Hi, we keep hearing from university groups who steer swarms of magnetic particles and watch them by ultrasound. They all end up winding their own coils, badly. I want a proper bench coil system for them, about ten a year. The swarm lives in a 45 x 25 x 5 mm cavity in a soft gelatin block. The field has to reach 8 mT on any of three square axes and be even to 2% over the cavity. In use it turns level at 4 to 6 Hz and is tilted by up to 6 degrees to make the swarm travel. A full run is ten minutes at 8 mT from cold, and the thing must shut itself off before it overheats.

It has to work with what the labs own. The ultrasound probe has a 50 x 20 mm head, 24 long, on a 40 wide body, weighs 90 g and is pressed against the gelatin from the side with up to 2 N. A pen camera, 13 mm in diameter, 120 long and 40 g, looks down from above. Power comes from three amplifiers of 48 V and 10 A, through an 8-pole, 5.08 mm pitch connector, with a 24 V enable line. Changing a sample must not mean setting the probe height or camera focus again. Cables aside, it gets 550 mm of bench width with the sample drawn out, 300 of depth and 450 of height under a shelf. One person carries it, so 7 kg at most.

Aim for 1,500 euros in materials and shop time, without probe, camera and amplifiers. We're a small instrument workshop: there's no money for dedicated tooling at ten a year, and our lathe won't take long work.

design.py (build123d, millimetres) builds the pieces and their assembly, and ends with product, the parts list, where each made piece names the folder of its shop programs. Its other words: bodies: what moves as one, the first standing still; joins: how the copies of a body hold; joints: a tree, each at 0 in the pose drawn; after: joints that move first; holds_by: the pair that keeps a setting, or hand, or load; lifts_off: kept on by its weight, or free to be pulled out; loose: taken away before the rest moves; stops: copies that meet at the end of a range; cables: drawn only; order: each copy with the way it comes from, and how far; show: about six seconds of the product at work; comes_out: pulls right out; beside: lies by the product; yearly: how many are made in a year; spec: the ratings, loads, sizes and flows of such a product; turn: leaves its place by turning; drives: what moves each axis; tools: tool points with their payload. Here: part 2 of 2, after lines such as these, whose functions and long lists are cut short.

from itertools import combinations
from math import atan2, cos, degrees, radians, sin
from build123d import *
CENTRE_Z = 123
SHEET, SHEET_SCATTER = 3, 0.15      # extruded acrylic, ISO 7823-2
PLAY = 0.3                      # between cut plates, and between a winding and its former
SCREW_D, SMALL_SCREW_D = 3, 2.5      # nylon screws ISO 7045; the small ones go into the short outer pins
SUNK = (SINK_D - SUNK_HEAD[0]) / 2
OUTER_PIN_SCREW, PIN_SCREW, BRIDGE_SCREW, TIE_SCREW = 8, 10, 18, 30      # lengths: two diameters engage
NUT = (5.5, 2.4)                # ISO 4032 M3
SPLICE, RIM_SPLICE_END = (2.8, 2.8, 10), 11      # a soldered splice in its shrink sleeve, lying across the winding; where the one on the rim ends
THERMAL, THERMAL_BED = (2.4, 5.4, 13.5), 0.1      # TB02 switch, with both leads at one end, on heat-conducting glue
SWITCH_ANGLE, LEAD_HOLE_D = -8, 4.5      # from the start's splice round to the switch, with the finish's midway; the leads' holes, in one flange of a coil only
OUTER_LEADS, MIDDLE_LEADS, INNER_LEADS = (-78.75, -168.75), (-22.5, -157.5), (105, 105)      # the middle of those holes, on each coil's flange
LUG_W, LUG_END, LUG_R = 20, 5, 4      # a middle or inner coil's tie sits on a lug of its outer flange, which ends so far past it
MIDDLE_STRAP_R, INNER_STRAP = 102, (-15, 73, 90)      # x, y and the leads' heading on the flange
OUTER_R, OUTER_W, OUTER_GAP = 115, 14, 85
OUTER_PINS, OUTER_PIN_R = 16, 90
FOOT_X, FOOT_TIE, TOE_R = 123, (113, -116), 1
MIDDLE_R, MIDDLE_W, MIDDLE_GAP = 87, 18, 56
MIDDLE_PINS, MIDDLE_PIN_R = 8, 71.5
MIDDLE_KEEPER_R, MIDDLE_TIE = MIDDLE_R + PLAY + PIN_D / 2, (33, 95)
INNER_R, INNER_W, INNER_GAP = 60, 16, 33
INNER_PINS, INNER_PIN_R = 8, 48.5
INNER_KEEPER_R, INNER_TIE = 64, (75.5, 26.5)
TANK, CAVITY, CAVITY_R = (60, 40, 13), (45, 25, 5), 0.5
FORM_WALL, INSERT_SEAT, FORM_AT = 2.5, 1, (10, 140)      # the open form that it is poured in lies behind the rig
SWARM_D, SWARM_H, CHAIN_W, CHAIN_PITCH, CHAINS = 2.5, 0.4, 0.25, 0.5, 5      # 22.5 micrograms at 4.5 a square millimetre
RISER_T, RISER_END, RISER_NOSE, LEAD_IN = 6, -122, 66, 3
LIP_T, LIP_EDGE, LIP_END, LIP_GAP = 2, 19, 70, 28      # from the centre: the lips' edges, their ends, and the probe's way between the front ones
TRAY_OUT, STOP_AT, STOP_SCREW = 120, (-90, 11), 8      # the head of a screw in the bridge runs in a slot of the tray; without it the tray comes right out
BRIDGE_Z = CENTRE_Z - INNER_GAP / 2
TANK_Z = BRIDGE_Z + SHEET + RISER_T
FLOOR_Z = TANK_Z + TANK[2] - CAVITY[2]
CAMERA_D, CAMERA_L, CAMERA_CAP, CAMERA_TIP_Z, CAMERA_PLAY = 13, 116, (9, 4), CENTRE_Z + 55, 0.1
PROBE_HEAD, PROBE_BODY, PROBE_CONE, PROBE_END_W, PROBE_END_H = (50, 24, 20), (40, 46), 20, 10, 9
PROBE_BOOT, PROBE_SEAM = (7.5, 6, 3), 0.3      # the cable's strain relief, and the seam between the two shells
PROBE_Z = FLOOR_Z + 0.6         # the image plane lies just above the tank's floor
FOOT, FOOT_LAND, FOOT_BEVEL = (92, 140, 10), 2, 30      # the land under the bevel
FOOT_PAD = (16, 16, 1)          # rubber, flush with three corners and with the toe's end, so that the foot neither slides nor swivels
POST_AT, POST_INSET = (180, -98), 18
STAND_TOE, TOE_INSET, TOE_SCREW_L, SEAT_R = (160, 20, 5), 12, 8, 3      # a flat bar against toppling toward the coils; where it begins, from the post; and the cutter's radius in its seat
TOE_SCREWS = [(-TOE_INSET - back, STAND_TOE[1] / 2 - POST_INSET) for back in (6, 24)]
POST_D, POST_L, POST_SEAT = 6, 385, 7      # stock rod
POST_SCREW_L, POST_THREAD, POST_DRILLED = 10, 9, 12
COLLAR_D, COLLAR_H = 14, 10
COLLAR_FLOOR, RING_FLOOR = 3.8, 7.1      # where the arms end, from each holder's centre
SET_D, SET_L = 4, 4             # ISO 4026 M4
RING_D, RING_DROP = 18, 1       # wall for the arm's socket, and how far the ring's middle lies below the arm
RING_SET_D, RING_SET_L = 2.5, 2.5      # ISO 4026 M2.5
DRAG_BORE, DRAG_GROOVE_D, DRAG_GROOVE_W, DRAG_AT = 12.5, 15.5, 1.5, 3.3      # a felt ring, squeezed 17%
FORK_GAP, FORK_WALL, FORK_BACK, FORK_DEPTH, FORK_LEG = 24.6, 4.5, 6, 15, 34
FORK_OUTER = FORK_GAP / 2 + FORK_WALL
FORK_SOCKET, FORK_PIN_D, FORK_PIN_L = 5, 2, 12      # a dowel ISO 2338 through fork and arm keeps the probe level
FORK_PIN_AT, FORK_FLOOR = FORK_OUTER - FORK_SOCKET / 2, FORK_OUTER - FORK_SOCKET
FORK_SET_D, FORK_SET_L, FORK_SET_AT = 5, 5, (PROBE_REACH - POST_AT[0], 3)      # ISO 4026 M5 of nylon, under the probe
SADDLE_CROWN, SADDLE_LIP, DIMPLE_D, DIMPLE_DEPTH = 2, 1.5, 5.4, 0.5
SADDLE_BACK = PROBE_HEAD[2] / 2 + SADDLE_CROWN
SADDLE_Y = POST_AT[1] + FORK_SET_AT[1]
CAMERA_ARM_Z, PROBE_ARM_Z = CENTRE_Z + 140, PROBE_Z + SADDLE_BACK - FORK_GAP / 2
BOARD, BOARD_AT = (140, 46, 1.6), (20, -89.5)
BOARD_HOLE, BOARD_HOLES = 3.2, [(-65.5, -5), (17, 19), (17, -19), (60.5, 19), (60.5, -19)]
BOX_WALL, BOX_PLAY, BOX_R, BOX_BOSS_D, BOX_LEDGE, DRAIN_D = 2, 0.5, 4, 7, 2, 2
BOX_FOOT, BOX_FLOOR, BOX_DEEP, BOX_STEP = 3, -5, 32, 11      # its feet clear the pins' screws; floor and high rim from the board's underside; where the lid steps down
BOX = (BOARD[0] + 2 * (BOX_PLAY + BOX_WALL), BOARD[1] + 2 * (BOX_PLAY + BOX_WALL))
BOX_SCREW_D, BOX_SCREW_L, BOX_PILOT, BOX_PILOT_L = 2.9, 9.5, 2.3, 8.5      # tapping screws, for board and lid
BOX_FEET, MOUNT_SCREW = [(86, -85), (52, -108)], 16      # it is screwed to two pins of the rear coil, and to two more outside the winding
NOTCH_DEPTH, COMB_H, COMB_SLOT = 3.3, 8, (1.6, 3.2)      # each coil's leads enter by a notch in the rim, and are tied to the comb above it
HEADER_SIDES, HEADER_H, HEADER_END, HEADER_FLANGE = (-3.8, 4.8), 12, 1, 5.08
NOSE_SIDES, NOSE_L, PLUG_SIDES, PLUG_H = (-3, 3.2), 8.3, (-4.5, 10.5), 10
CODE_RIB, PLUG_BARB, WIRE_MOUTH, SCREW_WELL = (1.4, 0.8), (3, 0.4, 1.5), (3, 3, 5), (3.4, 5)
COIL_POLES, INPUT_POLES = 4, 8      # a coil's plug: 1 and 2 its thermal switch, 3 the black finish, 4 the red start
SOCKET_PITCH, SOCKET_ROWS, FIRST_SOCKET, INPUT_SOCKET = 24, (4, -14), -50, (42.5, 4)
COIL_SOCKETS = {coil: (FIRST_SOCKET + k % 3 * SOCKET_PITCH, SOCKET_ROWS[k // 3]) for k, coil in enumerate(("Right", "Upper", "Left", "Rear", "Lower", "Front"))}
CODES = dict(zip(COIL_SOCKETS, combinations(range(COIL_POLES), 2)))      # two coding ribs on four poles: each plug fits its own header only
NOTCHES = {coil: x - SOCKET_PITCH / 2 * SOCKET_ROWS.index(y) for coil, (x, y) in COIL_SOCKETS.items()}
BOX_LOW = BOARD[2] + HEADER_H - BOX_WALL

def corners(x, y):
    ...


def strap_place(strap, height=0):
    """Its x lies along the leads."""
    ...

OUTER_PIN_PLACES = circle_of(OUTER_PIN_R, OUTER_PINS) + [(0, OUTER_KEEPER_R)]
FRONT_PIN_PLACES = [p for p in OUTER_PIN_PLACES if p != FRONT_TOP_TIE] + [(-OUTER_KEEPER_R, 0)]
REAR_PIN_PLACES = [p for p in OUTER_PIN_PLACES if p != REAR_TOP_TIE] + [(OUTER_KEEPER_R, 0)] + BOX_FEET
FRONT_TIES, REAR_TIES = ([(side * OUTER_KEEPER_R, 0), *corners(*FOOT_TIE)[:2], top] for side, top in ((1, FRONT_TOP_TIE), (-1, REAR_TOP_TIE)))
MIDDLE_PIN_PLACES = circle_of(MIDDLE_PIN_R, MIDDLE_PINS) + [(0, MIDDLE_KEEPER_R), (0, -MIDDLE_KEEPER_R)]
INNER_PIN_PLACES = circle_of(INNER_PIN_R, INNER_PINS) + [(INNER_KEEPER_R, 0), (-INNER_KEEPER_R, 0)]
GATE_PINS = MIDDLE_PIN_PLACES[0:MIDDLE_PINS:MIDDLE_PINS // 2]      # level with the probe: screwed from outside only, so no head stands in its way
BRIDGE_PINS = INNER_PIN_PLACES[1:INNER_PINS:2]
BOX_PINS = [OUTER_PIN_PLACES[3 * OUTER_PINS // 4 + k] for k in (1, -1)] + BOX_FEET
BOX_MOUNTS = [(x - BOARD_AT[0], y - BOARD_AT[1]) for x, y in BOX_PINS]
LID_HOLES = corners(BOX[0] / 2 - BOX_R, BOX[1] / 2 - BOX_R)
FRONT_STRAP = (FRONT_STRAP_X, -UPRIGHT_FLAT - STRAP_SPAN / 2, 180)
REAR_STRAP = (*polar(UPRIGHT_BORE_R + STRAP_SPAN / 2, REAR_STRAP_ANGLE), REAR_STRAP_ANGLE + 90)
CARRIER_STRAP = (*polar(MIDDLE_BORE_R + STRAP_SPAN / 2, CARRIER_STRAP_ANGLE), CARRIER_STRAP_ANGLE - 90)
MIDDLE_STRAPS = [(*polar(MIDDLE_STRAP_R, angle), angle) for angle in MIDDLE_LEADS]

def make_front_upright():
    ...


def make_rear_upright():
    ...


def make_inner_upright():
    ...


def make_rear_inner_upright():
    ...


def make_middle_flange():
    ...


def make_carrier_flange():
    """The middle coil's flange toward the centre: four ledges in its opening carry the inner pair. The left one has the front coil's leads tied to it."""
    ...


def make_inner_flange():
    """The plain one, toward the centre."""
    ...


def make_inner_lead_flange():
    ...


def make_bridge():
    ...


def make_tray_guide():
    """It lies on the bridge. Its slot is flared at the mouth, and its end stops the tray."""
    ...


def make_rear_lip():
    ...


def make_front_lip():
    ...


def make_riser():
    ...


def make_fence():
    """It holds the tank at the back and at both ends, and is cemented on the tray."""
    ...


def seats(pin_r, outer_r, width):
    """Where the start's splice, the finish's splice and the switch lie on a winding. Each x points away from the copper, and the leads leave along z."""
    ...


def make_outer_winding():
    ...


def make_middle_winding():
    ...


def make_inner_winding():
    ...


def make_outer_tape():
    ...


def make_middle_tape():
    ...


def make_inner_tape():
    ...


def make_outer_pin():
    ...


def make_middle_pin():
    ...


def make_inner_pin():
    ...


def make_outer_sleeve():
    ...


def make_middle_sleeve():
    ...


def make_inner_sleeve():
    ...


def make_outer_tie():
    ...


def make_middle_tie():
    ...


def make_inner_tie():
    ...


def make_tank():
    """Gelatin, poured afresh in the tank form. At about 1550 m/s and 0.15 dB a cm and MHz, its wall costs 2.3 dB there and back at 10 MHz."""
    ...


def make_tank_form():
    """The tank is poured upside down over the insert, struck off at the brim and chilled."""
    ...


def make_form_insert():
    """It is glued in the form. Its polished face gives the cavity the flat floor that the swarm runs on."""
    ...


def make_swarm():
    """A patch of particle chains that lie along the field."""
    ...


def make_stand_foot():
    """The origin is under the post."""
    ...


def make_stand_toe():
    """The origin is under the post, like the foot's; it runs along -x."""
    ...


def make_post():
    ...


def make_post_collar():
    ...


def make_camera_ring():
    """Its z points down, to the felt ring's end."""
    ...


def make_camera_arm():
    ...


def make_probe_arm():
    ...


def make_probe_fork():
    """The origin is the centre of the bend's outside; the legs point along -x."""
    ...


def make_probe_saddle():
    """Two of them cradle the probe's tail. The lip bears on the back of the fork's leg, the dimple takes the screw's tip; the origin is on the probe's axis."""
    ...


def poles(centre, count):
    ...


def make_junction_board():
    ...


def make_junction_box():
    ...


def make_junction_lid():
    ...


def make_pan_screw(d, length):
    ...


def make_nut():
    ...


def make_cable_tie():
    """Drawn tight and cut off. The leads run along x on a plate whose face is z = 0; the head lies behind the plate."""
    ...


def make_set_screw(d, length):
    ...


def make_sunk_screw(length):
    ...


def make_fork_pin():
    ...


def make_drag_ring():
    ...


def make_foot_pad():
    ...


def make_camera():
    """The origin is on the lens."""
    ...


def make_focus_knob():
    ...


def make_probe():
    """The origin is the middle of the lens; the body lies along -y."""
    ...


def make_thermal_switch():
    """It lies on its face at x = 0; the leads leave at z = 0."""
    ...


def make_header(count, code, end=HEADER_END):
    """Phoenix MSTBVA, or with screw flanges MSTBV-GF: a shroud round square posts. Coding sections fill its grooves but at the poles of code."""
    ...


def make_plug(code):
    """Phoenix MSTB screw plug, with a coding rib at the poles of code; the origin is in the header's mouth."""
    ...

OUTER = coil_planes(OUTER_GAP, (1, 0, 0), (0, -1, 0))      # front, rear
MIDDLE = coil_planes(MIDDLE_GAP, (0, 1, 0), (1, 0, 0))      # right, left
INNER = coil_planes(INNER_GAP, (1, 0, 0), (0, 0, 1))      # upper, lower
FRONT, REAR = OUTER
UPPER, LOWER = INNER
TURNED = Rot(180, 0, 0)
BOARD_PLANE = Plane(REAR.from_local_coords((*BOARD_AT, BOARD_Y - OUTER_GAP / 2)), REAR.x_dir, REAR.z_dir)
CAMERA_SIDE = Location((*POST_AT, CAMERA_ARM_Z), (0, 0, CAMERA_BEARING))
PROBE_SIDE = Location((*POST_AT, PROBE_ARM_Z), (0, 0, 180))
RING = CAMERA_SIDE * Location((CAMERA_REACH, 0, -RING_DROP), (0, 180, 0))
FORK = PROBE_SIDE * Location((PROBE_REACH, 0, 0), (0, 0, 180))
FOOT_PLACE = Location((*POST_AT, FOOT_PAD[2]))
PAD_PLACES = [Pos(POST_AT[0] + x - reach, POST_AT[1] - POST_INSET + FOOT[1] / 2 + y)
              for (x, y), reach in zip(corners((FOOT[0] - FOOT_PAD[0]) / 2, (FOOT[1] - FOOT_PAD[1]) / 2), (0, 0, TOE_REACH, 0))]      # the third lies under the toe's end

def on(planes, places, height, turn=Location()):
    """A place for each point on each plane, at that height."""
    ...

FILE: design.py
# Each pair: its planes, the pins and the ties of each coil, width, and the flanges of each coil from the centre outward
PAIRS = {
    "Outer": (OUTER, [FRONT_PIN_PLACES, REAR_PIN_PLACES], [FRONT_TIES, REAR_TIES], OUTER_W,
              [("Inner upright-1", "Front upright-1"), ("Rear inner upright-1", "Rear upright-1")]),
    "Middle": (MIDDLE, [MIDDLE_PIN_PLACES] * 2, [corners(*MIDDLE_TIE)] * 2, MIDDLE_W, [("Carrier flange-1", "Middle flange-1"), ("Carrier flange-2", "Middle flange-2")]),
    "Inner": (INNER, [INNER_PIN_PLACES] * 2, [corners(*INNER_TIE)] * 2, INNER_W, [("Inner flange-1", "Inner lead flange-1"), ("Inner flange-2", "Inner lead flange-2")]),
}
PIN_SCREWS = {}      # the box and the bridge take longer screws in some of the pins, and the probe's way takes none
for pair, (planes, pins, _, width, _) in PAIRS.items():
    for k, plane in enumerate(planes):
        taken = BRIDGE_PINS if plane is LOWER else GATE_PINS if planes is MIDDLE else []
        PIN_SCREWS[pair, k, "inside"] = on([plane], [p for p in pins[k] if p not in taken], 0, TURNED)
        PIN_SCREWS[pair, k, "outside"] = on([plane], [p for p in pins[k] if plane is not REAR or p not in BOX_PINS], width + 2 * SHEET)
ORIGIN = [(0, 0)]
# All windings are made alike, and fit their formers one way only. Their leads leave outward; only the front coil's leave inward, like the rear's toward the back.
COILS, SEATS = {}, {}
for pair, angles, pin_r, outer_r in (("Outer", OUTER_LEADS, OUTER_PIN_R, OUTER_R), ("Middle", MIDDLE_LEADS, MIDDLE_PIN_R, MIDDLE_R), ("Inner", INNER_LEADS, INNER_PIN_R, INNER_R)):
    planes, width = PAIRS[pair][0], PAIRS[pair][3]
    COILS[pair] = [plane.location * Location((0, 0, SHEET + width - PLAY), (0, 0, angle + SWITCH_ANGLE / 2)) * TURNED if plane is FRONT else
                   plane.location * Location((0, 0, SHEET), (0, 0, angle - SWITCH_ANGLE / 2)) for plane, angle in zip(planes, angles)]
    for k, place in enumerate(COILS[pair]):
        SEATS[pair, k] = [place * seat for seat in seats(pin_r, outer_r, width)]
COIL_NAMES = dict(zip(SEATS, ("Front", "Rear", "Right", "Left", "Upper", "Lower")))
MIDDLE_FLANGES = on(MIDDLE[:1], ORIGIN, SHEET + MIDDLE_W) + on(MIDDLE[1:], ORIGIN, 2 * SHEET + MIDDLE_W, Rot(0, 180, 0))      # both lugs to the back

# Each coil's leads are tied to its own flange and to the box's comb; the front coil's, which go furthest, to the left carrier flange as well.
COIL_STRAPS = dict(zip(SEATS, [FRONT.location * strap_place(FRONT_STRAP) * TURNED, REAR.location * strap_place(REAR_STRAP, OUTER_W + 2 * SHEET),
                               *[plane.location * strap_place(strap, MIDDLE_W + 2 * SHEET) for plane, strap in zip(MIDDLE, MIDDLE_STRAPS)],
                               *[plane.location * strap_place(INNER_STRAP, INNER_W + 2 * SHEET) for plane in INNER]]))
MIDWAY_STRAP = MIDDLE[1].location * strap_place(CARRIER_STRAP) * TURNED
COMB_STRAPS = {coil: BOARD_PLANE.location * strap_place((x, (BOX[1] + COMB_H) / 2, -90), BOX_DEEP - NOTCH_DEPTH) for coil, x in NOTCHES.items()}
HEADER_PLACES = {coil: BOARD_PLANE.location * Pos(*at, BOARD[2]) for coil, at in COIL_SOCKETS.items()}
PLUG_PLACES = {coil: place * Pos(0, 0, HEADER_H) for coil, place in HEADER_PLACES.items()}
LIP_Z = BRIDGE_Z + 2 * SHEET

if __name__ == "__main__":
    carrier_flange, middle_flange, inner_flange, inner_lead_flange = make_carrier_flange(), make_middle_flange(), make_inner_flange(), make_inner_lead_flange()
    outer_winding, middle_winding, inner_winding = make_outer_winding(), make_middle_winding(), make_inner_winding()
    outer_tape, middle_tape, inner_tape = make_outer_tape(), make_middle_tape(), make_inner_tape()
    outer_pin, middle_pin, inner_pin = make_outer_pin(), make_middle_pin(), make_inner_pin()
    outer_sleeve, middle_sleeve, inner_sleeve = make_outer_sleeve(), make_middle_sleeve(), make_inner_sleeve()
    outer_tie, middle_tie, inner_tie = make_outer_tie(), make_middle_tie(), make_inner_tie()
    outer_pin_screw, mount_screw = (make_pan_screw(SMALL_SCREW_D, length) for length in (OUTER_PIN_SCREW, MOUNT_SCREW))
    pin_screw, bridge_screw, tie_screw = (make_pan_screw(SCREW_D, length) for length in (PIN_SCREW, BRIDGE_SCREW, TIE_SCREW))
    post_collar, set_screw = make_post_collar(), make_set_screw(SET_D, SET_L)
    switch, saddle, foot_pad, toe_screw = make_thermal_switch(), make_probe_saddle(), make_foot_pad(), make_sunk_screw(TOE_SCREW_L)
    front_lip, cable_tie, box_screw = make_front_lip(), make_cable_tie(), make_pan_screw(BOX_SCREW_D, BOX_SCREW_L)
    along_arm = Location((COLLAR_FLOOR, 0, 0), (0, 90, 0))
    assembly = Compound(children=[
        FRONT.location * Pos(0, 0, SHEET + OUTER_W) * make_front_upright(),  # Front upright-1
        REAR.location * Pos(0, 0, SHEET + OUTER_W) * make_rear_upright(),  # Rear upright-1
        FRONT.location * make_inner_upright(),  # Inner upright-1
        REAR.location * make_rear_inner_upright(),  # Rear inner upright-1
        *[place * outer_winding for place in COILS["Outer"]],  # Outer winding
        *[place * outer_tape for place in COILS["Outer"]],  # Outer tape
        *[place * outer_pin for place in on([FRONT], FRONT_PIN_PLACES, SHEET) + on([REAR], REAR_PIN_PLACES, SHEET)],  # Outer pin
        *[place * outer_sleeve for place in on([FRONT], FRONT_TIES, SHEET) + on([REAR], REAR_TIES, SHEET)],  # Outer sleeve
        *[place * outer_tie for place in on([FRONT], FRONT_TIES, -OUTER_GAP)],  # Outer tie
        *[place * tie_screw for plane, ties in zip(OUTER, (FRONT_TIES, REAR_TIES)) for place in on([plane], ties, OUTER_W + 2 * SHEET)],  # Outer tie screw
        *[place * carrier_flange for place in on(MIDDLE, ORIGIN, 0)],  # Carrier flange
        *[place * middle_flange for place in MIDDLE_FLANGES],  # Middle flange
        *[place * middle_winding for place in COILS["Middle"]],  # Middle winding
        *[place * middle_tape for place in COILS["Middle"]],  # Middle tape
        *[place * middle_pin for place in on(MIDDLE, MIDDLE_PIN_PLACES, SHEET)],  # Middle pin
        *[place * middle_sleeve for place in on(MIDDLE, corners(*MIDDLE_TIE), SHEET)],  # Middle sleeve
        *[place * middle_tie for place in on(MIDDLE[:1], corners(*MIDDLE_TIE), -MIDDLE_GAP)],  # Middle tie
        *[place * tie_screw for place in on(MIDDLE, corners(*MIDDLE_TIE), MIDDLE_W + 2 * SHEET)],  # Tie screw
        *[place * inner_flange for place in on(INNER, ORIGIN, 0)],  # Inner flange
        *[place * inner_lead_flange for place in on(INNER, ORIGIN, SHEET + INNER_W)],  # Inner lead flange
        *[place * inner_winding for place in COILS["Inner"]],  # Inner winding
        *[place * inner_tape for place in COILS["Inner"]],  # Inner tape
        *[place * inner_pin for place in on(INNER, INNER_PIN_PLACES, SHEET)],  # Inner pin
        *[place * inner_sleeve for place in on(INNER, corners(*INNER_TIE), SHEET)],  # Inner sleeve
        *[place * inner_tie for place in on([UPPER], corners(*INNER_TIE), -INNER_GAP)],  # Inner tie
        *[place * tie_screw for place in on(INNER, corners(*INNER_TIE), INNER_W + 2 * SHEET)],  # Tie screw
        *[place * outer_pin_screw for key, places in PIN_SCREWS.items() if key[0] == "Outer" for place in places],  # Outer pin screw
        *[place * pin_screw for key, places in PIN_SCREWS.items() if key[0] != "Outer" for place in places],  # Pin screw
        *[place * switch for _, _, place in SEATS.values()],  # Thermal switch
        Location((0, 0, BRIDGE_Z)) * make_bridge(),  # Bridge-1
        Location((0, 0, BRIDGE_Z + SHEET)) * make_tray_guide(),  # Tray guide-1
        Location((0, 0, LIP_Z)) * make_rear_lip(),  # Rear lip-1
        *[place * front_lip for place in (Location((0, 0, LIP_Z), (0, 0, 180)), Location((0, 0, LIP_Z + LIP_T)) * TURNED)],  # Front lip
        *[place * bridge_screw for place in on([LOWER], BRIDGE_PINS, -2 * SHEET - LIP_T, TURNED)],  # Bridge screw
        Location((*STOP_AT, BRIDGE_Z + SHEET)) * make_pan_screw(SCREW_D, STOP_SCREW),  # Stop screw-1
        Location((*STOP_AT, BRIDGE_Z - NUT[1])) * make_nut(),  # Stop nut-1
        Location((0, 0, TANK_Z - RISER_T)) * make_riser(),  # Riser-1
        Location((0, 0, TANK_Z)) * make_fence(),  # Fence-1
        Location((0, 0, TANK_Z)) * make_tank(),  # Tank-1
        Location((0, 0, FLOOR_Z)) * make_swarm(),  # Swarm-1
        Location(FORM_AT) * make_tank_form(),  # Tank form-1
        Location((*FORM_AT, FORM_WALL - INSERT_SEAT)) * make_form_insert(),  # Form insert-1
        BOARD_PLANE.location * make_junction_box(),  # Junction box-1
        *[place * mount_screw for place in on([BOARD_PLANE], BOX_MOUNTS, BOX_FLOOR)],  # Mount screw
        BOARD_PLANE.location * make_junction_board(),  # Junction board-1
        *[place * box_screw for place in on([BOARD_PLANE], BOARD_HOLES, BOARD[2])],  # Board screw
        BOARD_PLANE.location * Pos(*INPUT_SOCKET, BOARD[2]) * make_header(INPUT_POLES, range(INPUT_POLES), HEADER_FLANGE),  # Controller socket-1
        HEADER_PLACES["Right"] * make_header(COIL_POLES, CODES["Right"]),  # Right header-1
        HEADER_PLACES["Upper"] * make_header(COIL_POLES, CODES["Upper"]),  # Upper header-1
        HEADER_PLACES["Left"] * make_header(COIL_POLES, CODES["Left"]),  # Left header-1
        HEADER_PLACES["Rear"] * make_header(COIL_POLES, CODES["Rear"]),  # Rear header-1
        HEADER_PLACES["Lower"] * make_header(COIL_POLES, CODES["Lower"]),  # Lower header-1
        HEADER_PLACES["Front"] * make_header(COIL_POLES, CODES["Front"]),  # Front header-1
        PLUG_PLACES["Right"] * make_plug(CODES["Right"]),  # Right plug-1
        PLUG_PLACES["Upper"] * make_plug(CODES["Upper"]),  # Upper plug-1
        PLUG_PLACES["Left"] * make_plug(CODES["Left"]),  # Left plug-1
        PLUG_PLACES["Rear"] * make_plug(CODES["Rear"]),  # Rear plug-1
        PLUG_PLACES["Lower"] * make_plug(CODES["Lower"]),  # Lower plug-1
        PLUG_PLACES["Front"] * make_plug(CODES["Front"]),  # Front plug-1
        *[place * cable_tie for place in (*COIL_STRAPS.values(), MIDWAY_STRAP, *COMB_STRAPS.values())],  # Cable tie
        BOARD_PLANE.location * make_junction_lid(),  # Junction lid-1
        *[BOARD_PLANE.location * Pos(x, y, (BOX_LOW if x > BOX_STEP else BOX_DEEP) + BOX_WALL) * box_screw for x, y in LID_HOLES],  # Lid screw
        FOOT_PLACE * make_stand_foot(),  # Stand foot-1
        FOOT_PLACE * make_stand_toe(),  # Stand toe-1
        *[FOOT_PLACE * Pos(*at, SUNK) * TURNED * toe_screw for at in TOE_SCREWS],  # Toe screw
        *[place * foot_pad for place in PAD_PLACES],  # Foot pad
        FOOT_PLACE * Pos(0, 0, FOOT[2] - POST_SEAT) * make_post(),  # Post-1
        FOOT_PLACE * Pos(0, 0, SUNK) * TURNED * make_sunk_screw(POST_SCREW_L),  # Post screw-1
        CAMERA_SIDE * post_collar,  # Camera collar-1
        PROBE_SIDE * post_collar,  # Probe collar-1
        *[side * Location((0, -POST_D / 2 - SET_L, 0), (90, 0, 0)) * set_screw for side in (CAMERA_SIDE, PROBE_SIDE)],  # Collar screw
        CAMERA_SIDE * along_arm * make_camera_arm(),  # Camera arm-1
        RING * make_camera_ring(),  # Camera ring-1
        RING * Pos(0, 0, DRAG_AT) * make_drag_ring(),  # Drag ring-1
        RING * Location((0, -CAMERA_D / 2 - RING_SET_L, -RING_DROP), (90, 0, 0)) * make_set_screw(RING_SET_D, RING_SET_L),  # Ring screw-1
        Location((0, 0, CAMERA_TIP_Z)) * make_camera(),  # Camera-1
        Location((0, 0, CAMERA_TIP_Z + CAMERA_L)) * make_focus_knob(),  # Focus knob-1
        PROBE_SIDE * along_arm * make_probe_arm(),  # Probe arm-1
        FORK * make_probe_fork(),  # Probe fork-1
        FORK * Location((FORK_PIN_AT, FORK_DEPTH / 2, 0), (90, 0, 0)) * make_fork_pin(),  # Fork pin-1
        *[Location((0, SADDLE_Y, PROBE_Z), (0, turn, 0)) * saddle for turn in (0, 180)],  # Probe saddle
        Location((0, SADDLE_Y, PROBE_Z - SADDLE_BACK + DIMPLE_DEPTH - FORK_SET_L)) * TURNED * make_set_screw(FORK_SET_D, FORK_SET_L),  # Fork screw-1
        Location((0, -TANK[1] / 2, PROBE_Z)) * make_probe(),  # Probe-1
    ])

# ---- The product

WHITE, GOLD, BROWN = "white plastic", "#c08a2c plastic", "#9a5440 plastic"
BLUE, LIGHT_BLUE, GREEN = "#4a7cf0", "#58a8ec", "#58a858 plastic"
MICROSCOPE = "USB pen microscope camera 13 x 120 with focusing knob, 5 V 1 W"


def made(name, material, finish, **more):
    return {name: {"folder": name.lower().replace(" ", "_"), "material": material, "finish": finish, **more}}


def nylon(size):
    return {"bought": size, "material": "PA6", "finish": WHITE}


def stainless(size):
    return {"bought": size, "material": "stainless steel 304", "finish": "stainless steel"}


def brass(size):
    return {"bought": size, "material": "brass C360", "finish": "brass"}


pieces = {}
for name in ("Front upright", "Rear upright", "Inner upright", "Rear inner upright", "Carrier flange", "Middle flange", "Inner flange", "Inner lead flange",
             "Bridge", "Tray guide", "Rear lip", "Front lip", "Riser", "Fence", "Form insert"):
    pieces |= made(name, "acrylic", "clear")
for pair in ("Outer", "Middle", "Inner"):
    pieces |= made(f"{pair} winding", "copper", "copper")
    pieces[f"{pair} tape"] = {"bought": "polyimide tape 12 x 0.07, half-lapped", "material": "polyimide", "finish": BROWN if pair == "Inner" else GOLD, "flexible": True}
    for kind in ("pin", "sleeve", "tie"):
        pieces |= made(f"{pair} {kind}", "acetal (POM)", WHITE)
for name in ("Junction box", "Junction lid"):
    pieces |= made(name, "PA12", WHITE)
pieces |= made("Junction board", "FR4", "green plastic")
for coil, code in CODES.items():
    coding = " and ".join(str(k + 1) for k in code)
    pieces[f"{coil} header"] = {"bought": f"Phoenix MSTBVA 2,5/4-G-5,08 header, 4 poles, 12 A, coded at {coding}", "material": "PA6", "finish": GREEN, "grams": 1.8}
    pieces[f"{coil} plug"] = {"bought": f"Phoenix MSTB 2,5/4-ST-5,08 plug, 4 poles, 12 A, 0.2 to 2.5 square mm, coded at {coding}", "material": "PA6", "finish": GREEN, "grams": 6.6}
pieces |= made("Tank form", "PETG", WHITE)
pieces |= made("Stand foot", "mild steel S235", "#404242 paint")
pieces |= made("Stand toe", "aluminium 6061-T6", "#404242 paint")
for name in ("Post", "Camera arm", "Probe arm"):
    pieces |= made(name, "stainless steel 304", "stainless steel")
for name, colour in (("Camera collar", BLUE), ("Probe collar", LIGHT_BLUE)):
    pieces |= made(name, "brass C360", f"{colour} paint", folder="post_collar")
pieces |= made("Camera ring", "brass C360", f"{BLUE} paint")
pieces |= made("Probe fork", "aluminium 6061-T6", f"{LIGHT_BLUE} anodised")
pieces |= made("Probe saddle", "PA12", f"{LIGHT_BLUE} plastic")
pieces |= {
    "Outer pin screw": nylon(f"ISO7045 M{SMALL_SCREW_D}x{OUTER_PIN_SCREW}"),
    "Pin screw": nylon(f"ISO7045 M{SCREW_D}x{PIN_SCREW}"),
    "Bridge screw": nylon(f"ISO7045 M{SCREW_D}x{BRIDGE_SCREW}"),
    "Outer tie screw": nylon(f"ISO7045 M{SCREW_D}x{TIE_SCREW}"),
    "Tie screw": nylon(f"ISO7045 M{SCREW_D}x{TIE_SCREW}"),
    "Stop screw": nylon(f"ISO7045 M{SCREW_D}x{STOP_SCREW}"),
    "Stop nut": nylon(f"ISO4032 M{SCREW_D}"),
    "Mount screw": nylon(f"ISO7045 M{SMALL_SCREW_D}x{MOUNT_SCREW}"),
    "Board screw": stainless(f"TAPPING {BOX_SCREW_D}x{BOX_SCREW_L}"),
    "Lid screw": stainless(f"TAPPING {BOX_SCREW_D}x{BOX_SCREW_L}"),
    "Cable tie": {"bought": "cable tie 2.5 x 100, 80 N", "material": "PA6", "finish": WHITE, "flexible": True},
    # Brass does not burr the post. The fork's screw is set to 0.2 N m: 200 N, or 1 MPa under the saddles, and two fifths of the fork's yield.
    "Ring screw": brass(f"ISO4026 M{RING_SET_D}x{RING_SET_L}"),
    "Collar screw": brass(f"ISO4026 M{SET_D}x{SET_L}"),
    "Fork screw": nylon(f"ISO4026 M{FORK_SET_D}x{FORK_SET_L}"),
    "Post screw": stainless(f"ISO10642 M{SCREW_D}x{POST_SCREW_L}"),
    "Toe screw": stainless(f"ISO10642 M{SCREW_D}x{TOE_SCREW_L}"),
    "Fork pin": stainless(f"ISO2338 {FORK_PIN_D}x{FORK_PIN_L}"),
    "Drag ring": {"bought": f"felt washer {DRAG_BORE} x {DRAG_GROOVE_D} x {DRAG_GROOVE_W}, SAE F-10", "material": "felt", "finish": "grey felt"},
    "Foot pad": {"bought": "self-adhesive rubber pad 16 x 16 x 1", "material": "rubber", "finish": "black rubber"},
    "Controller socket": {"bought": "DC supply input socket from the controller, Phoenix MSTBV 2,5/8-GF-5,08 with screw flanges, 48 V 12 A", "material": "PA6", "finish": GREEN, "grams": 5},
    "Thermal switch": {"bought": "TB02 bimetal thermal switch, opens at 60 C, 24 V 2 A", "material": "PBT-GF30", "finish": "black plastic", "grams": 0.5},
    "Camera": {"bought": MICROSCOPE, "material": "aluminium 6061-T6", "finish": "aluminium", "grams": 39.5},
    "Focus knob": {"bought": MICROSCOPE, "material": "aluminium 6061-T6", "finish": "aluminium", "grams": 0.5},
    "Probe": {"bought": "linear array ultrasound probe, 4 to 15 MHz", "material": "ABS", "finish": "#c8ccd0 plastic", "grams": 90},
    # The gelatin is bought as powder, dissolved at 50 C, degassed, and poured in the tank form.
    "Tank": {"bought": "gelatin of 250 Bloom, 15% by weight in water, one pour of 25 mL", "material": "gelatin", "finish": "#a09a38 plastic", "grams": 26},
    "Swarm": {"bought": "magnetite particles of 500 nm, one dose", "material": "magnetite", "finish": "black plastic", "prop": True},
}


def copies(name, first, count):
    return [f"{name}-{k}" for k in range(first + 1, first + count + 1)]


def put(names, way, travel):
    return {"put": names if isinstance(names, list) else [names], "from": list(way), "travel": travel}


def pin_screws(key):
    alike = [k for k in PIN_SCREWS if (k[0] == "Outer") == (key[0] == "Outer")]
    before = sum(len(PIN_SCREWS[k]) for k in alike[:alike.index(key)])
    return copies("Outer pin screw" if key[0] == "Outer" else "Pin screw", before, len(PIN_SCREWS[key]))


SWITCHES = dict(zip(SEATS, copies("Thermal switch", 0, len(SEATS))))
LEAD_FLANGES = {(pair, k): PAIRS[pair][4][k][PAIRS[pair][0][k] is not FRONT] for pair, k in SEATS}
TIED_TO = dict(zip(copies("Cable tie", 0, 2 * len(SEATS) + 1), [*LEAD_FLANGES.values(), "Carrier flange-2", *["Junction box-1"] * len(SEATS)]))


def strapped(plate):
    return {"put": [name for name, on_plate in TIED_TO.items() if on_plate == plate], "in_place": "tied"}


def taped(pair, k):
    """The switch and both splices are laid on the winding, and the tape is wound over them."""
    return {"group": f"{pair} winding {k + 1}", "steps": [
        {"put": [f"{pair} winding-{k + 1}"]}, put(SWITCHES[pair, k], Plane(SEATS[pair, k][2]).x_dir, 10), {"put": [f"{pair} tape-{k + 1}"], "in_place": "wound"}]}


def coil(pair, k):
    """Pins on the first flange, the winding over them, the second flange on top. The two pins by the probe's way slip in from the bore.
    The leads are tied to their flange before the plug is screwed on, and the coil is then complete."""
    planes, pins, _, _, flanges = PAIRS[pair]
    out, names = planes[k].z_dir, copies(f"{pair} pin", k * len(pins[0]), len(pins[k]))
    late = {name: place for name, place in zip(names, pins[k]) if place in GATE_PINS}
    return {"group": f"{pair} coil {k + 1}", "steps": [
        {"put": [flanges[k][0]]},
        put([name for name in names if name not in late], out, 30),
        put(pin_screws((pair, k, "inside")), -out, 20),
        put(f"@{pair} winding {k + 1}", out, 30),
        put(flanges[k][1], out, 20),
        *[put(name, (-x * planes[k].x_dir).normalized(), 30) for name, (x, _) in late.items()],
        put(pin_screws((pair, k, "outside")), out, 20), strapped(LEAD_FLANGES[pair, k])]}


def tied(pair, k, screw, first):
    """The sleeves go in from the side, those inside an outer winding from its bore, and the long screws through them into the ties."""
    plane, ties = PAIRS[pair][0][k], PAIRS[pair][2][k]
    ways = [-plane.y_dir if (x, y) in OUTER_PIN_PLACES else plane.y_dir * y if pair == "Middle" else plane.x_dir * x for x, y in ties]
    count = len(ties)
    sleeves = [put(name, way.normalized(), 30) for name, way in zip(copies(f"{pair} sleeve", count * k, count), ways)]
    return [*sleeves, put(copies(screw, first + count * k, count), plane.z_dir, 40)]


ABOVE, BELOW, RIGHT, LEFT, BEHIND, AHEAD = (0, 0, 1), (0, 0, -1), (1, 0, 0), (-1, 0, 0), (0, 1, 0), (0, -1, 0)


def heading(place, way):
    return list(Plane(place).from_local_coords(way) - place.position)


HEADERS, PLUGS = [*(f"{coil} header-1" for coil in CODES), "Controller socket-1"], [f"{coil} plug-1" for coil in CODES]
LIPS = ["Rear lip-1", *copies("Front lip", 0, 2)]
order = [
    *[step(pair, k) for pair in PAIRS for k in (0, 1) for step in (taped, coil)],
    {"group": "inner pair", "steps": [
        {"put": ["@Inner coil 2"]},
        put("Bridge-1", ABOVE, 20), put("Tray guide-1", ABOVE, 20), put(LIPS, ABOVE, 20), put(copies("Bridge screw", 0, 4), ABOVE, 20),
        put(copies("Inner tie", 0, 4), ABOVE, 20), *tied("Inner", 1, "Tie screw", 8),
        put("@Inner coil 1", ABOVE, 40), *tied("Inner", 0, "Tie screw", 8)]},
    {"group": "core", "steps": [
        {"put": ["@Middle coil 2"]},
        put(copies("Middle tie", 0, 4), RIGHT, 20), *tied("Middle", 1, "Tie screw", 0),
        put("@inner pair", RIGHT, 130),
        put("@Middle coil 1", RIGHT, 70), *tied("Middle", 0, "Tie screw", 0)]},
    {"put": ["@Outer coil 2"]},
    put(copies("Outer tie", 0, len(REAR_TIES)), AHEAD, 20), *tied("Outer", 1, "Outer tie screw", 0),
    put("@core", AHEAD, 140),
    put("@Outer coil 1", AHEAD, 60), *tied("Outer", 0, "Outer tie screw", 0),
    {"group": "board", "steps": [{"put": ["Junction board-1"]}, put(HEADERS, BEHIND, 15)]},
    put("Junction box-1", BEHIND, 30), put(copies("Mount screw", 0, 4), BEHIND, 60),
    put("@board", BEHIND, 40), put(copies("Board screw", 0, len(BOARD_HOLES)), BEHIND, 45),
    put(PLUGS, BEHIND, 35), strapped("Carrier flange-2"), strapped("Junction box-1"),
    put("Junction lid-1", BEHIND, 30), put(copies("Lid screw", 0, 4), BEHIND, 35),
    {"group": "tray", "steps": [{"put": ["Riser-1"]}, put("Fence-1", ABOVE, 10), put("Tank-1", ABOVE, 10), put("Swarm-1", ABOVE, 10)]},
    put("@tray", LEFT, FOOT_X + RISER_NOSE), put("Stop screw-1", ABOVE, 20), put("Stop nut-1", BELOW, 10),
    {"group": "probe arm", "steps": [
        {"put": ["Probe arm-1"]},
        put("Probe collar-1", RIGHT, 10), put("Probe fork-1", LEFT, 10), put("Fork pin-1", BEHIND, 15),
        put(copies("Probe saddle", 0, 2), BEHIND, 20), put("Probe-1", BEHIND, 30), put("Fork screw-1", BELOW, 10)]},
    {"group": "stand", "steps": [
        {"put": ["Stand foot-1"]}, put("Stand toe-1", BELOW, 10), put(copies("Toe screw", 0, 2), BELOW, 20), put(copies("Foot pad", 0, 4), BELOW, 10), put("Post-1", ABOVE, 10), put("Post screw-1", BELOW, 20),
        put("@probe arm", ABOVE, 280), put("Collar screw-2", BEHIND, 10)]},
    put("@stand", AHEAD, 110),
    {"group": "camera arm", "steps": [
        {"put": ["Camera arm-1"]},
        put("Camera collar-1", heading(CAMERA_SIDE, LEFT), 10), put("Camera ring-1", heading(CAMERA_SIDE, RIGHT), 10),
        put("Drag ring-1", BELOW, 10), put(["Camera-1", "Focus knob-1"], ABOVE, 100), put("Ring screw-1", heading(RING, AHEAD), 10)]},
    put("@camera arm", ABOVE, 140), put("Collar screw-1", heading(CAMERA_SIDE, AHEAD), 10),
    put("Tank form-1", ABOVE, 20), put("Form insert-1", ABOVE, 20),
]

LEAD_D, SENSE_D, PROBE_CABLE_D, CAMERA_CABLE_D = 1.7, 1, 5, 1.6      # PTFE wire of 1 and 0.2 square millimetres
WIRE_BEND = 5.5                 # three diameters of a lead, and more
CENTRE = Vector(0, 0, CENTRE_Z)

# A coil's four leads: size, colour, how far aside each comes to the first tie, its place across and above the plate under a tie, and the plug's pole, counted from 0
BUNDLE = [(LEAD_D, "red plastic", 3, (0.9, 0.9), 3), (LEAD_D, "black plastic", 0, (-0.9, 0.9), 2), (SENSE_D, WHITE, -3.4, (-0.55, 2.1), 0), (SENSE_D, WHITE, -2.2, (0.55, 2.1), 1)]


def stop(at, way):
    return ["frame", list(at), list(way)]


def passing(at, way, up):
    """A place on a bundle's way: a point from the centre, its heading, and the side on which the white leads lie."""
    return Plane(CENTRE + Vector(at), way, Vector(way).cross(Vector(up).cross(Vector(way)))).location


def emerging(start, face, rise, toward):
    """A lead goes from start square through a face, and bends over toward a point, so high above the face."""
    x, y, _ = face.to_local_coords(start)
    foot, aim = face.from_local_coords((x, y, 0)), face.to_local_coords(toward)
    way = (face.from_local_coords((aim.X, aim.Y, 0)) - foot).normalized()
    return [(start, face.z_dir), (foot + face.z_dir * (rise - WIRE_BEND), face.z_dir), (foot + face.z_dir * rise + way * WIRE_BEND, way)]


def leads(pair, k, *route):
    """Red from the start, black from the finish and two white from the switch: through the flange, under its tie, along the route, under the comb's tie, and into the plug."""
    coil, (bore, rim, switch), strap = COIL_NAMES[pair, k], SEATS[pair, k], COIL_STRAPS[pair, k]
    starts = [(seat * Pos(SPLICE[0] / 2, 0, -SPLICE[2] / 2)).position for seat in (bore, rim)] + [(switch * Pos(THERMAL[0] / 2, side * SENSE_D, -SHEET)).position for side in (1, -1)]
    comb, mouth = COMB_STRAPS[coil], Plane(PLUG_PLACES[coil] * Pos(0, 0, PLUG_H))
    first, lift = ([strap], 3) if pair == "Outer" else ([strap, strap * Pos(LUG_END, 0, 0)], 1.5)      # over the screw heads; or on to the lug's end
    last = [comb * Pos(x, 0, 0) for x in (-COMB_H / 2, COMB_H / 2 + BOX_WALL)]
    if COIL_SOCKETS[coil][1] == SOCKET_ROWS[1]:      # on between the upper row's leads
        last.append(comb * Pos((BOX[1] + COMB_H) / 2 - SOCKET_ROWS[0], 0, 0))
    wires = []
    for start, (d, finish, aside, offset, pole) in zip(starts, BUNDLE):
        way = [((place * Pos(0, *offset)).position, Plane(place).x_dir) for place in (*first, *route, *last)]
        if aside or pair == "Outer":
            way.insert(0, ((strap * Pos(-2 * LUG_END, aside, offset[1] + lift)).position, Plane(strap).x_dir))
        head = emerging(start, Plane(strap), offset[1] + lift, way[0][0])
        end = mouth.from_local_coords((*poles((0, 0), COIL_POLES)[pole], -WIRE_MOUTH[2]))
        tail = emerging(end, mouth, mouth.to_local_coords(way[-1][0]).Z, way[-1][0])
        wires.append({"d": d, "finish": finish, "through": [stop(at, to) for at, to in (*head, *way, *[(at, -to) for at, to in reversed(tail)])]})
    return wires


PROBE_END = -TANK[1] / 2 - PROBE_HEAD[1] - PROBE_BODY[1] - PROBE_CONE

# Supply: three bipolar current amplifiers of 48 V, 10 A in the controller box, which also holds the fuse and the stop button that cuts them.
# They reach the 8-pole controller socket in the junction box's lid; the board puts each pair in series and clamps it with a suppressor diode.
# Each coil has one coded plug, and all are wired alike. The board links the outer pair, whose windings face the same way, black to red,
# and the middle and inner pairs, whose windings face away from each other, black to black: so the fields of each pair add.
#   Middle pair: poles 2, 3; left and right plugs; 2 x 113 turns, 1.8 ohm, 8 mH; 8 mT at 6 Hz takes 6.3 A and 13 V at the peak, and 35 W
#   Inner pair:  poles 4, 5; upper and lower plugs; 2 x 66 turns, 0.7 ohm, 1.8 mH; 7.4 A, 6 V and 20 W, but a tilt of 6 degrees only 0.8 A
#   Outer pair:  poles 6, 7; rear and front plugs; 2 x 152 turns, 3.0 ohm, 19 mH; 6.1 A, 22 V and 57 W
#   Enable line, 24 V, 10 mA: poles 1, 8; in series through all six plugs and their coils' thermal switches, so a hot coil or a drawn plug cuts the amplifiers.
# In still air, by the copper's heat alone, a run at 8 mT takes the outer and middle coils from 22 to 60 C in 690 and 670 s; with their flanges, in 870 s or more.
# Forming the swarm and leading it the tank's whole length takes 40 + 567 s. 5.9 mT can be held without end.
# The probe is fed and read by the scanner, the camera by the computer's USB port (5 V, 0.2 A), each through its own cable.
cables = [
    *leads("Outer", 0, passing((-23, -30, -75), (-0.2, 1, 0.3), RIGHT), passing((-24, 0, -69), (0, 1, 0.15), RIGHT), MIDWAY_STRAP,
           passing((-19, 56, -53), (0.4, 1, 0.25), (1, 0, 1)), passing((-7, 90, -47), (0.15, 1, -0.1), ABOVE)),
    *leads("Outer", 1, passing((62, 72, -57), (-0.65, 0.75, -0.05), (0.5, 0.5, 0.7)), passing((44, 90, -48), (-0.3, 1, 0.15), ABOVE)),
    *leads("Middle", 0, passing((44, 105, -43), (-1, 0.1, -0.1), BEHIND)),
    *leads("Middle", 1, passing((-44, 105, -43), (1, 0.1, -0.1), BEHIND)),
    *leads("Inner", 0, passing((-13, 88, 26), (0.2, 0.15, -1), BEHIND)),
    *leads("Inner", 1, passing((16, 90, -41), (0.1, 1, -0.3), (1, 0, -0.3)), passing((18, 99, -47), (0, 0.6, -0.8), (1, 0.5, 0.4))),
    {"d": PROBE_CABLE_D, "finish": WHITE, "through": [
        ["probe arm", [0, PROBE_END - PROBE_BOOT[2], PROBE_Z], list(AHEAD)], ["probe arm", [0, PROBE_END - 24, PROBE_Z - 25], list(BELOW)],
        ["stand", [0, PROBE_END - 24, 28], list(BELOW)], ["stand", [-1, PROBE_END - 50, PROBE_CABLE_D / 2], list(AHEAD)],
        ["stand", [-8, PROBE_END - 110, PROBE_CABLE_D / 2], [-0.1, -1, 0]]]},
    {"d": CAMERA_CABLE_D, "finish": "dark grey plastic", "through": [
        ["camera", [0, 0, CAMERA_TIP_Z + CAMERA_L + CAMERA_CAP[1]], list(ABOVE)], ["camera", [2, 8, CAMERA_TIP_Z + CAMERA_L + 32], [0.1, 0.5, 1]],
        ["camera", [-6, 45, CAMERA_TIP_Z + CAMERA_L + 50], [-0.4, 1, 0]], ["frame", [-46, 125, 200], [0, 0.1, -1]],
        ["frame", [-56, 160, CAMERA_CABLE_D / 2], [-0.3, 1, 0]]]},
]

SWARM_X = (CAVITY[0] - SWARM_D) / 2
CAMERA_CLEAR, CAMERA_TOP, STAND_CLEAR = 80, 120, 240
product = {
    "name": "Three-axis Helmholtz coil system for a magnetic swarm",
    "yearly": 10,
    "pieces": pieces,
    "bodies": {
        "frame": ["Rear upright-1"],
        "tray": ["Riser-1", "Fence-1", "Tank-1"],
        "stand": ["Stand foot-1", "Stand toe-1", *copies("Toe screw", 0, 2), "Post-1", "Post screw-1", *copies("Foot pad", 0, 4)],
        "camera arm": ["Camera collar-1", "Collar screw-1", "Camera arm-1", "Camera ring-1", "Ring screw-1", "Drag ring-1"],
        "camera": ["Camera-1"],
        "focus knob": ["Focus knob-1"],
        "probe arm": ["Probe collar-1", "Collar screw-2", "Probe arm-1", "Probe fork-1", "Fork pin-1", *copies("Probe saddle", 0, 2), "Fork screw-1", "Probe-1"],
        "swarm": ["Swarm-1"],
    },
    "joins": [
        ["Fence-1", "Riser-1", "glue"], ["Tank-1", "Riser-1", "rests"], *[[name, "Tray guide-1", "glue"] for name in LIPS], ["Form insert-1", "Tank form-1", "glue"],
        # Silver-brazed by torch, in a jig that takes the probe arm by its cross hole; the bores are cleaned with the reamer before the paint
        ["Camera arm-1", "Camera collar-1", "solder"], ["Camera arm-1", "Camera ring-1", "solder"], ["Probe arm-1", "Probe collar-1", "solder"],
        # Retaining compound fills the post's seat and the fork's socket, so that neither rocks or turns
        ["Post-1", "Stand foot-1", "glue"], ["Probe arm-1", "Probe fork-1", "glue"], ["Fork pin-1", "Probe fork-1", "press"],
        ["Probe saddle-1", "Probe fork-1", "glue"], *[[name, "Stand toe-1" if name == "Foot pad-3" else "Stand foot-1", "glue"] for name in copies("Foot pad", 0, 4)],
        *[[name, "Junction board-1", "solder"] for name in HEADERS],
        *[[a, b, "snap"] for a, b in zip(PLUGS, HEADERS)], *[[name, plate, "tie"] for name, plate in TIED_TO.items()],
        # The tape sticks to its winding; dabs of silicone keep each winding from turning on its first flange, and can be cut to change it.
        *[[f"{pair} tape-{k + 1}", other, "glue"] for pair in PAIRS for k in (0, 1) for other in (f"{pair} winding-{k + 1}", PAIRS[pair][4][k][0])],
        *[[name, f"{pair} winding-{k + 1}", "glue"] for (pair, k), name in SWITCHES.items()],
    ],
    "joints": [
        # The stand stands free on the bench, like any retort stand, and with its toe bears 11 N down on the camera arm's end. Arms and focus stay set from one sample to the next.
        {"name": "stand", "type": "slide", "on": "frame", "moves": "stand", "at": [*POST_AT, 0], "axis": list(AHEAD), "range": [0, STAND_CLEAR], "loose": True,
         "after": {"camera arm.slide": CAMERA_CLEAR}},
        {"name": "camera arm", "type": "turn-slide", "on": "stand", "moves": "camera arm", "at": [*POST_AT, CAMERA_ARM_Z], "axis": list(ABOVE),
         "range": {"slide": [PROBE_ARM_Z + COLLAR_H - CAMERA_ARM_Z, CAMERA_TOP], "turn": [-180, 180]}, "comes_out": True,
         "after": {"camera arm.slide": CAMERA_CLEAR}, "holds_by": ["Collar screw-1", "Post-1"]},
        # The felt, at 40 to 80 kPa on 61 square mm with a friction of 0.22, drags with 0.55 to 1.1 N: it carries the 0.4 N camera, and a push of 0.7 N at most
        # lowers it. The screw then locks it, and it is brought sharp by turning its own knob, which neither tips nor bends the stand.
        {"name": "focus", "type": "slide", "on": "camera arm", "moves": "camera", "at": [0, 0, CAMERA_ARM_Z], "axis": list(ABOVE), "range": [-25, 75],
         "comes_out": True, "holds_by": ["Drag ring-1", "Camera-1"]},
        {"name": "fine focus", "type": "hinge", "on": "camera", "moves": "focus knob", "at": [0, 0, CAMERA_TIP_Z + CAMERA_L], "axis": list(ABOVE)},
        {"name": "probe arm", "type": "turn-slide", "on": "stand", "moves": "probe arm", "at": [*POST_AT, PROBE_ARM_Z], "axis": list(ABOVE),
         "range": {"slide": [FOOT_PAD[2] + STAND_TOE[2] + FORK_OUTER + PLAY - PROBE_ARM_Z, CAMERA_ARM_Z + CAMERA_TOP - COLLAR_H - PROBE_ARM_Z], "turn": [-180, 180]},
         "comes_out": True, "holds_by": ["Collar screw-2", "Post-1"], "after": {"camera arm.slide": CAMERA_TOP, "stand": STAND_CLEAR}},
        # For a new sample the probe is eased off the tank's wall, and the tray is drawn out to the left, where the tank lifts off it.
        # There 42 of it lie in the guide, and it droops 0.4 degrees by its play. Against the probe's push the front lips hold it down.
        {"name": "tray", "type": "slide", "on": "frame", "moves": "tray", "at": [0, 0, TANK_Z], "axis": list(LEFT), "range": [0, TRAY_OUT]},
        # The swarm lies free on the tank's floor. The outer and middle pairs spin it; the inner pair tilts the field by up to 6 degrees,
        {"name": "swarm", "type": "turn-slide", "on": "tray", "moves": "swarm", "at": [0, 0, FLOOR_Z], "axis": list(RIGHT), "about": list(ABOVE),
         "range": {"slide": [-SWARM_X, SWARM_X]}, "lifts_off": True},
    ],
    "stops": [{"joint": "tray", "at": 0, "between": ["Riser-1", "Tray guide-1"]}, {"joint": "tray", "at": TRAY_OUT, "between": ["Riser-1", "Stop screw-1"]}],
    "beside": ["Tank form-1", "Form insert-1"],
    "cables": cables,
    "order": order,
    "drives": [
        {"joint": "swarm.slide", "by": ["Inner winding-1", "Swarm-1"], "with": "swarm.turn", "rated": 5e-9, "peak": 1e-8, "speed": 0.075},
        {"joint": "swarm.turn", "by": ["Outer winding-1", "Swarm-1"], "with": "swarm.slide", "rated": 1e-10, "peak": 2e-10, "speed": 2160},
        {"joint": "swarm.turn", "by": ["Middle winding-1", "Swarm-1"], "with": "swarm.slide", "rated": 1e-10, "peak": 2e-10, "speed": 2160},
    ],
    "tools": [{"on": "Swarm-1", "at": [0, 0, FLOOR_Z], "payload_kg": 2.25e-8}],
    "show": [
        {"move": {"focus": -15, "swarm.turn": 180}, "seconds": 0.6},
        {"move": {"fine focus": 120, "swarm.slide": 12, "swarm.turn": 1980}, "seconds": 0.9, "steady": True},
        {"move": {"swarm.slide": -18, "swarm.turn": 5940}, "seconds": 1.9, "steady": True},
        {"move": {"camera arm.slide": 110, "focus": 0}, "seconds": 0.7},
        {"move": {"stand": 125}, "seconds": 0.7},
        {"move": {"tray": TRAY_OUT}, "seconds": 0.8},
        {"move": {"camera arm.turn": -40, "probe arm.slide": 50, "probe arm.turn": 30}, "seconds": 0.7},
    ],
    "spec": {"grams": 5500, "volts": 48},
}
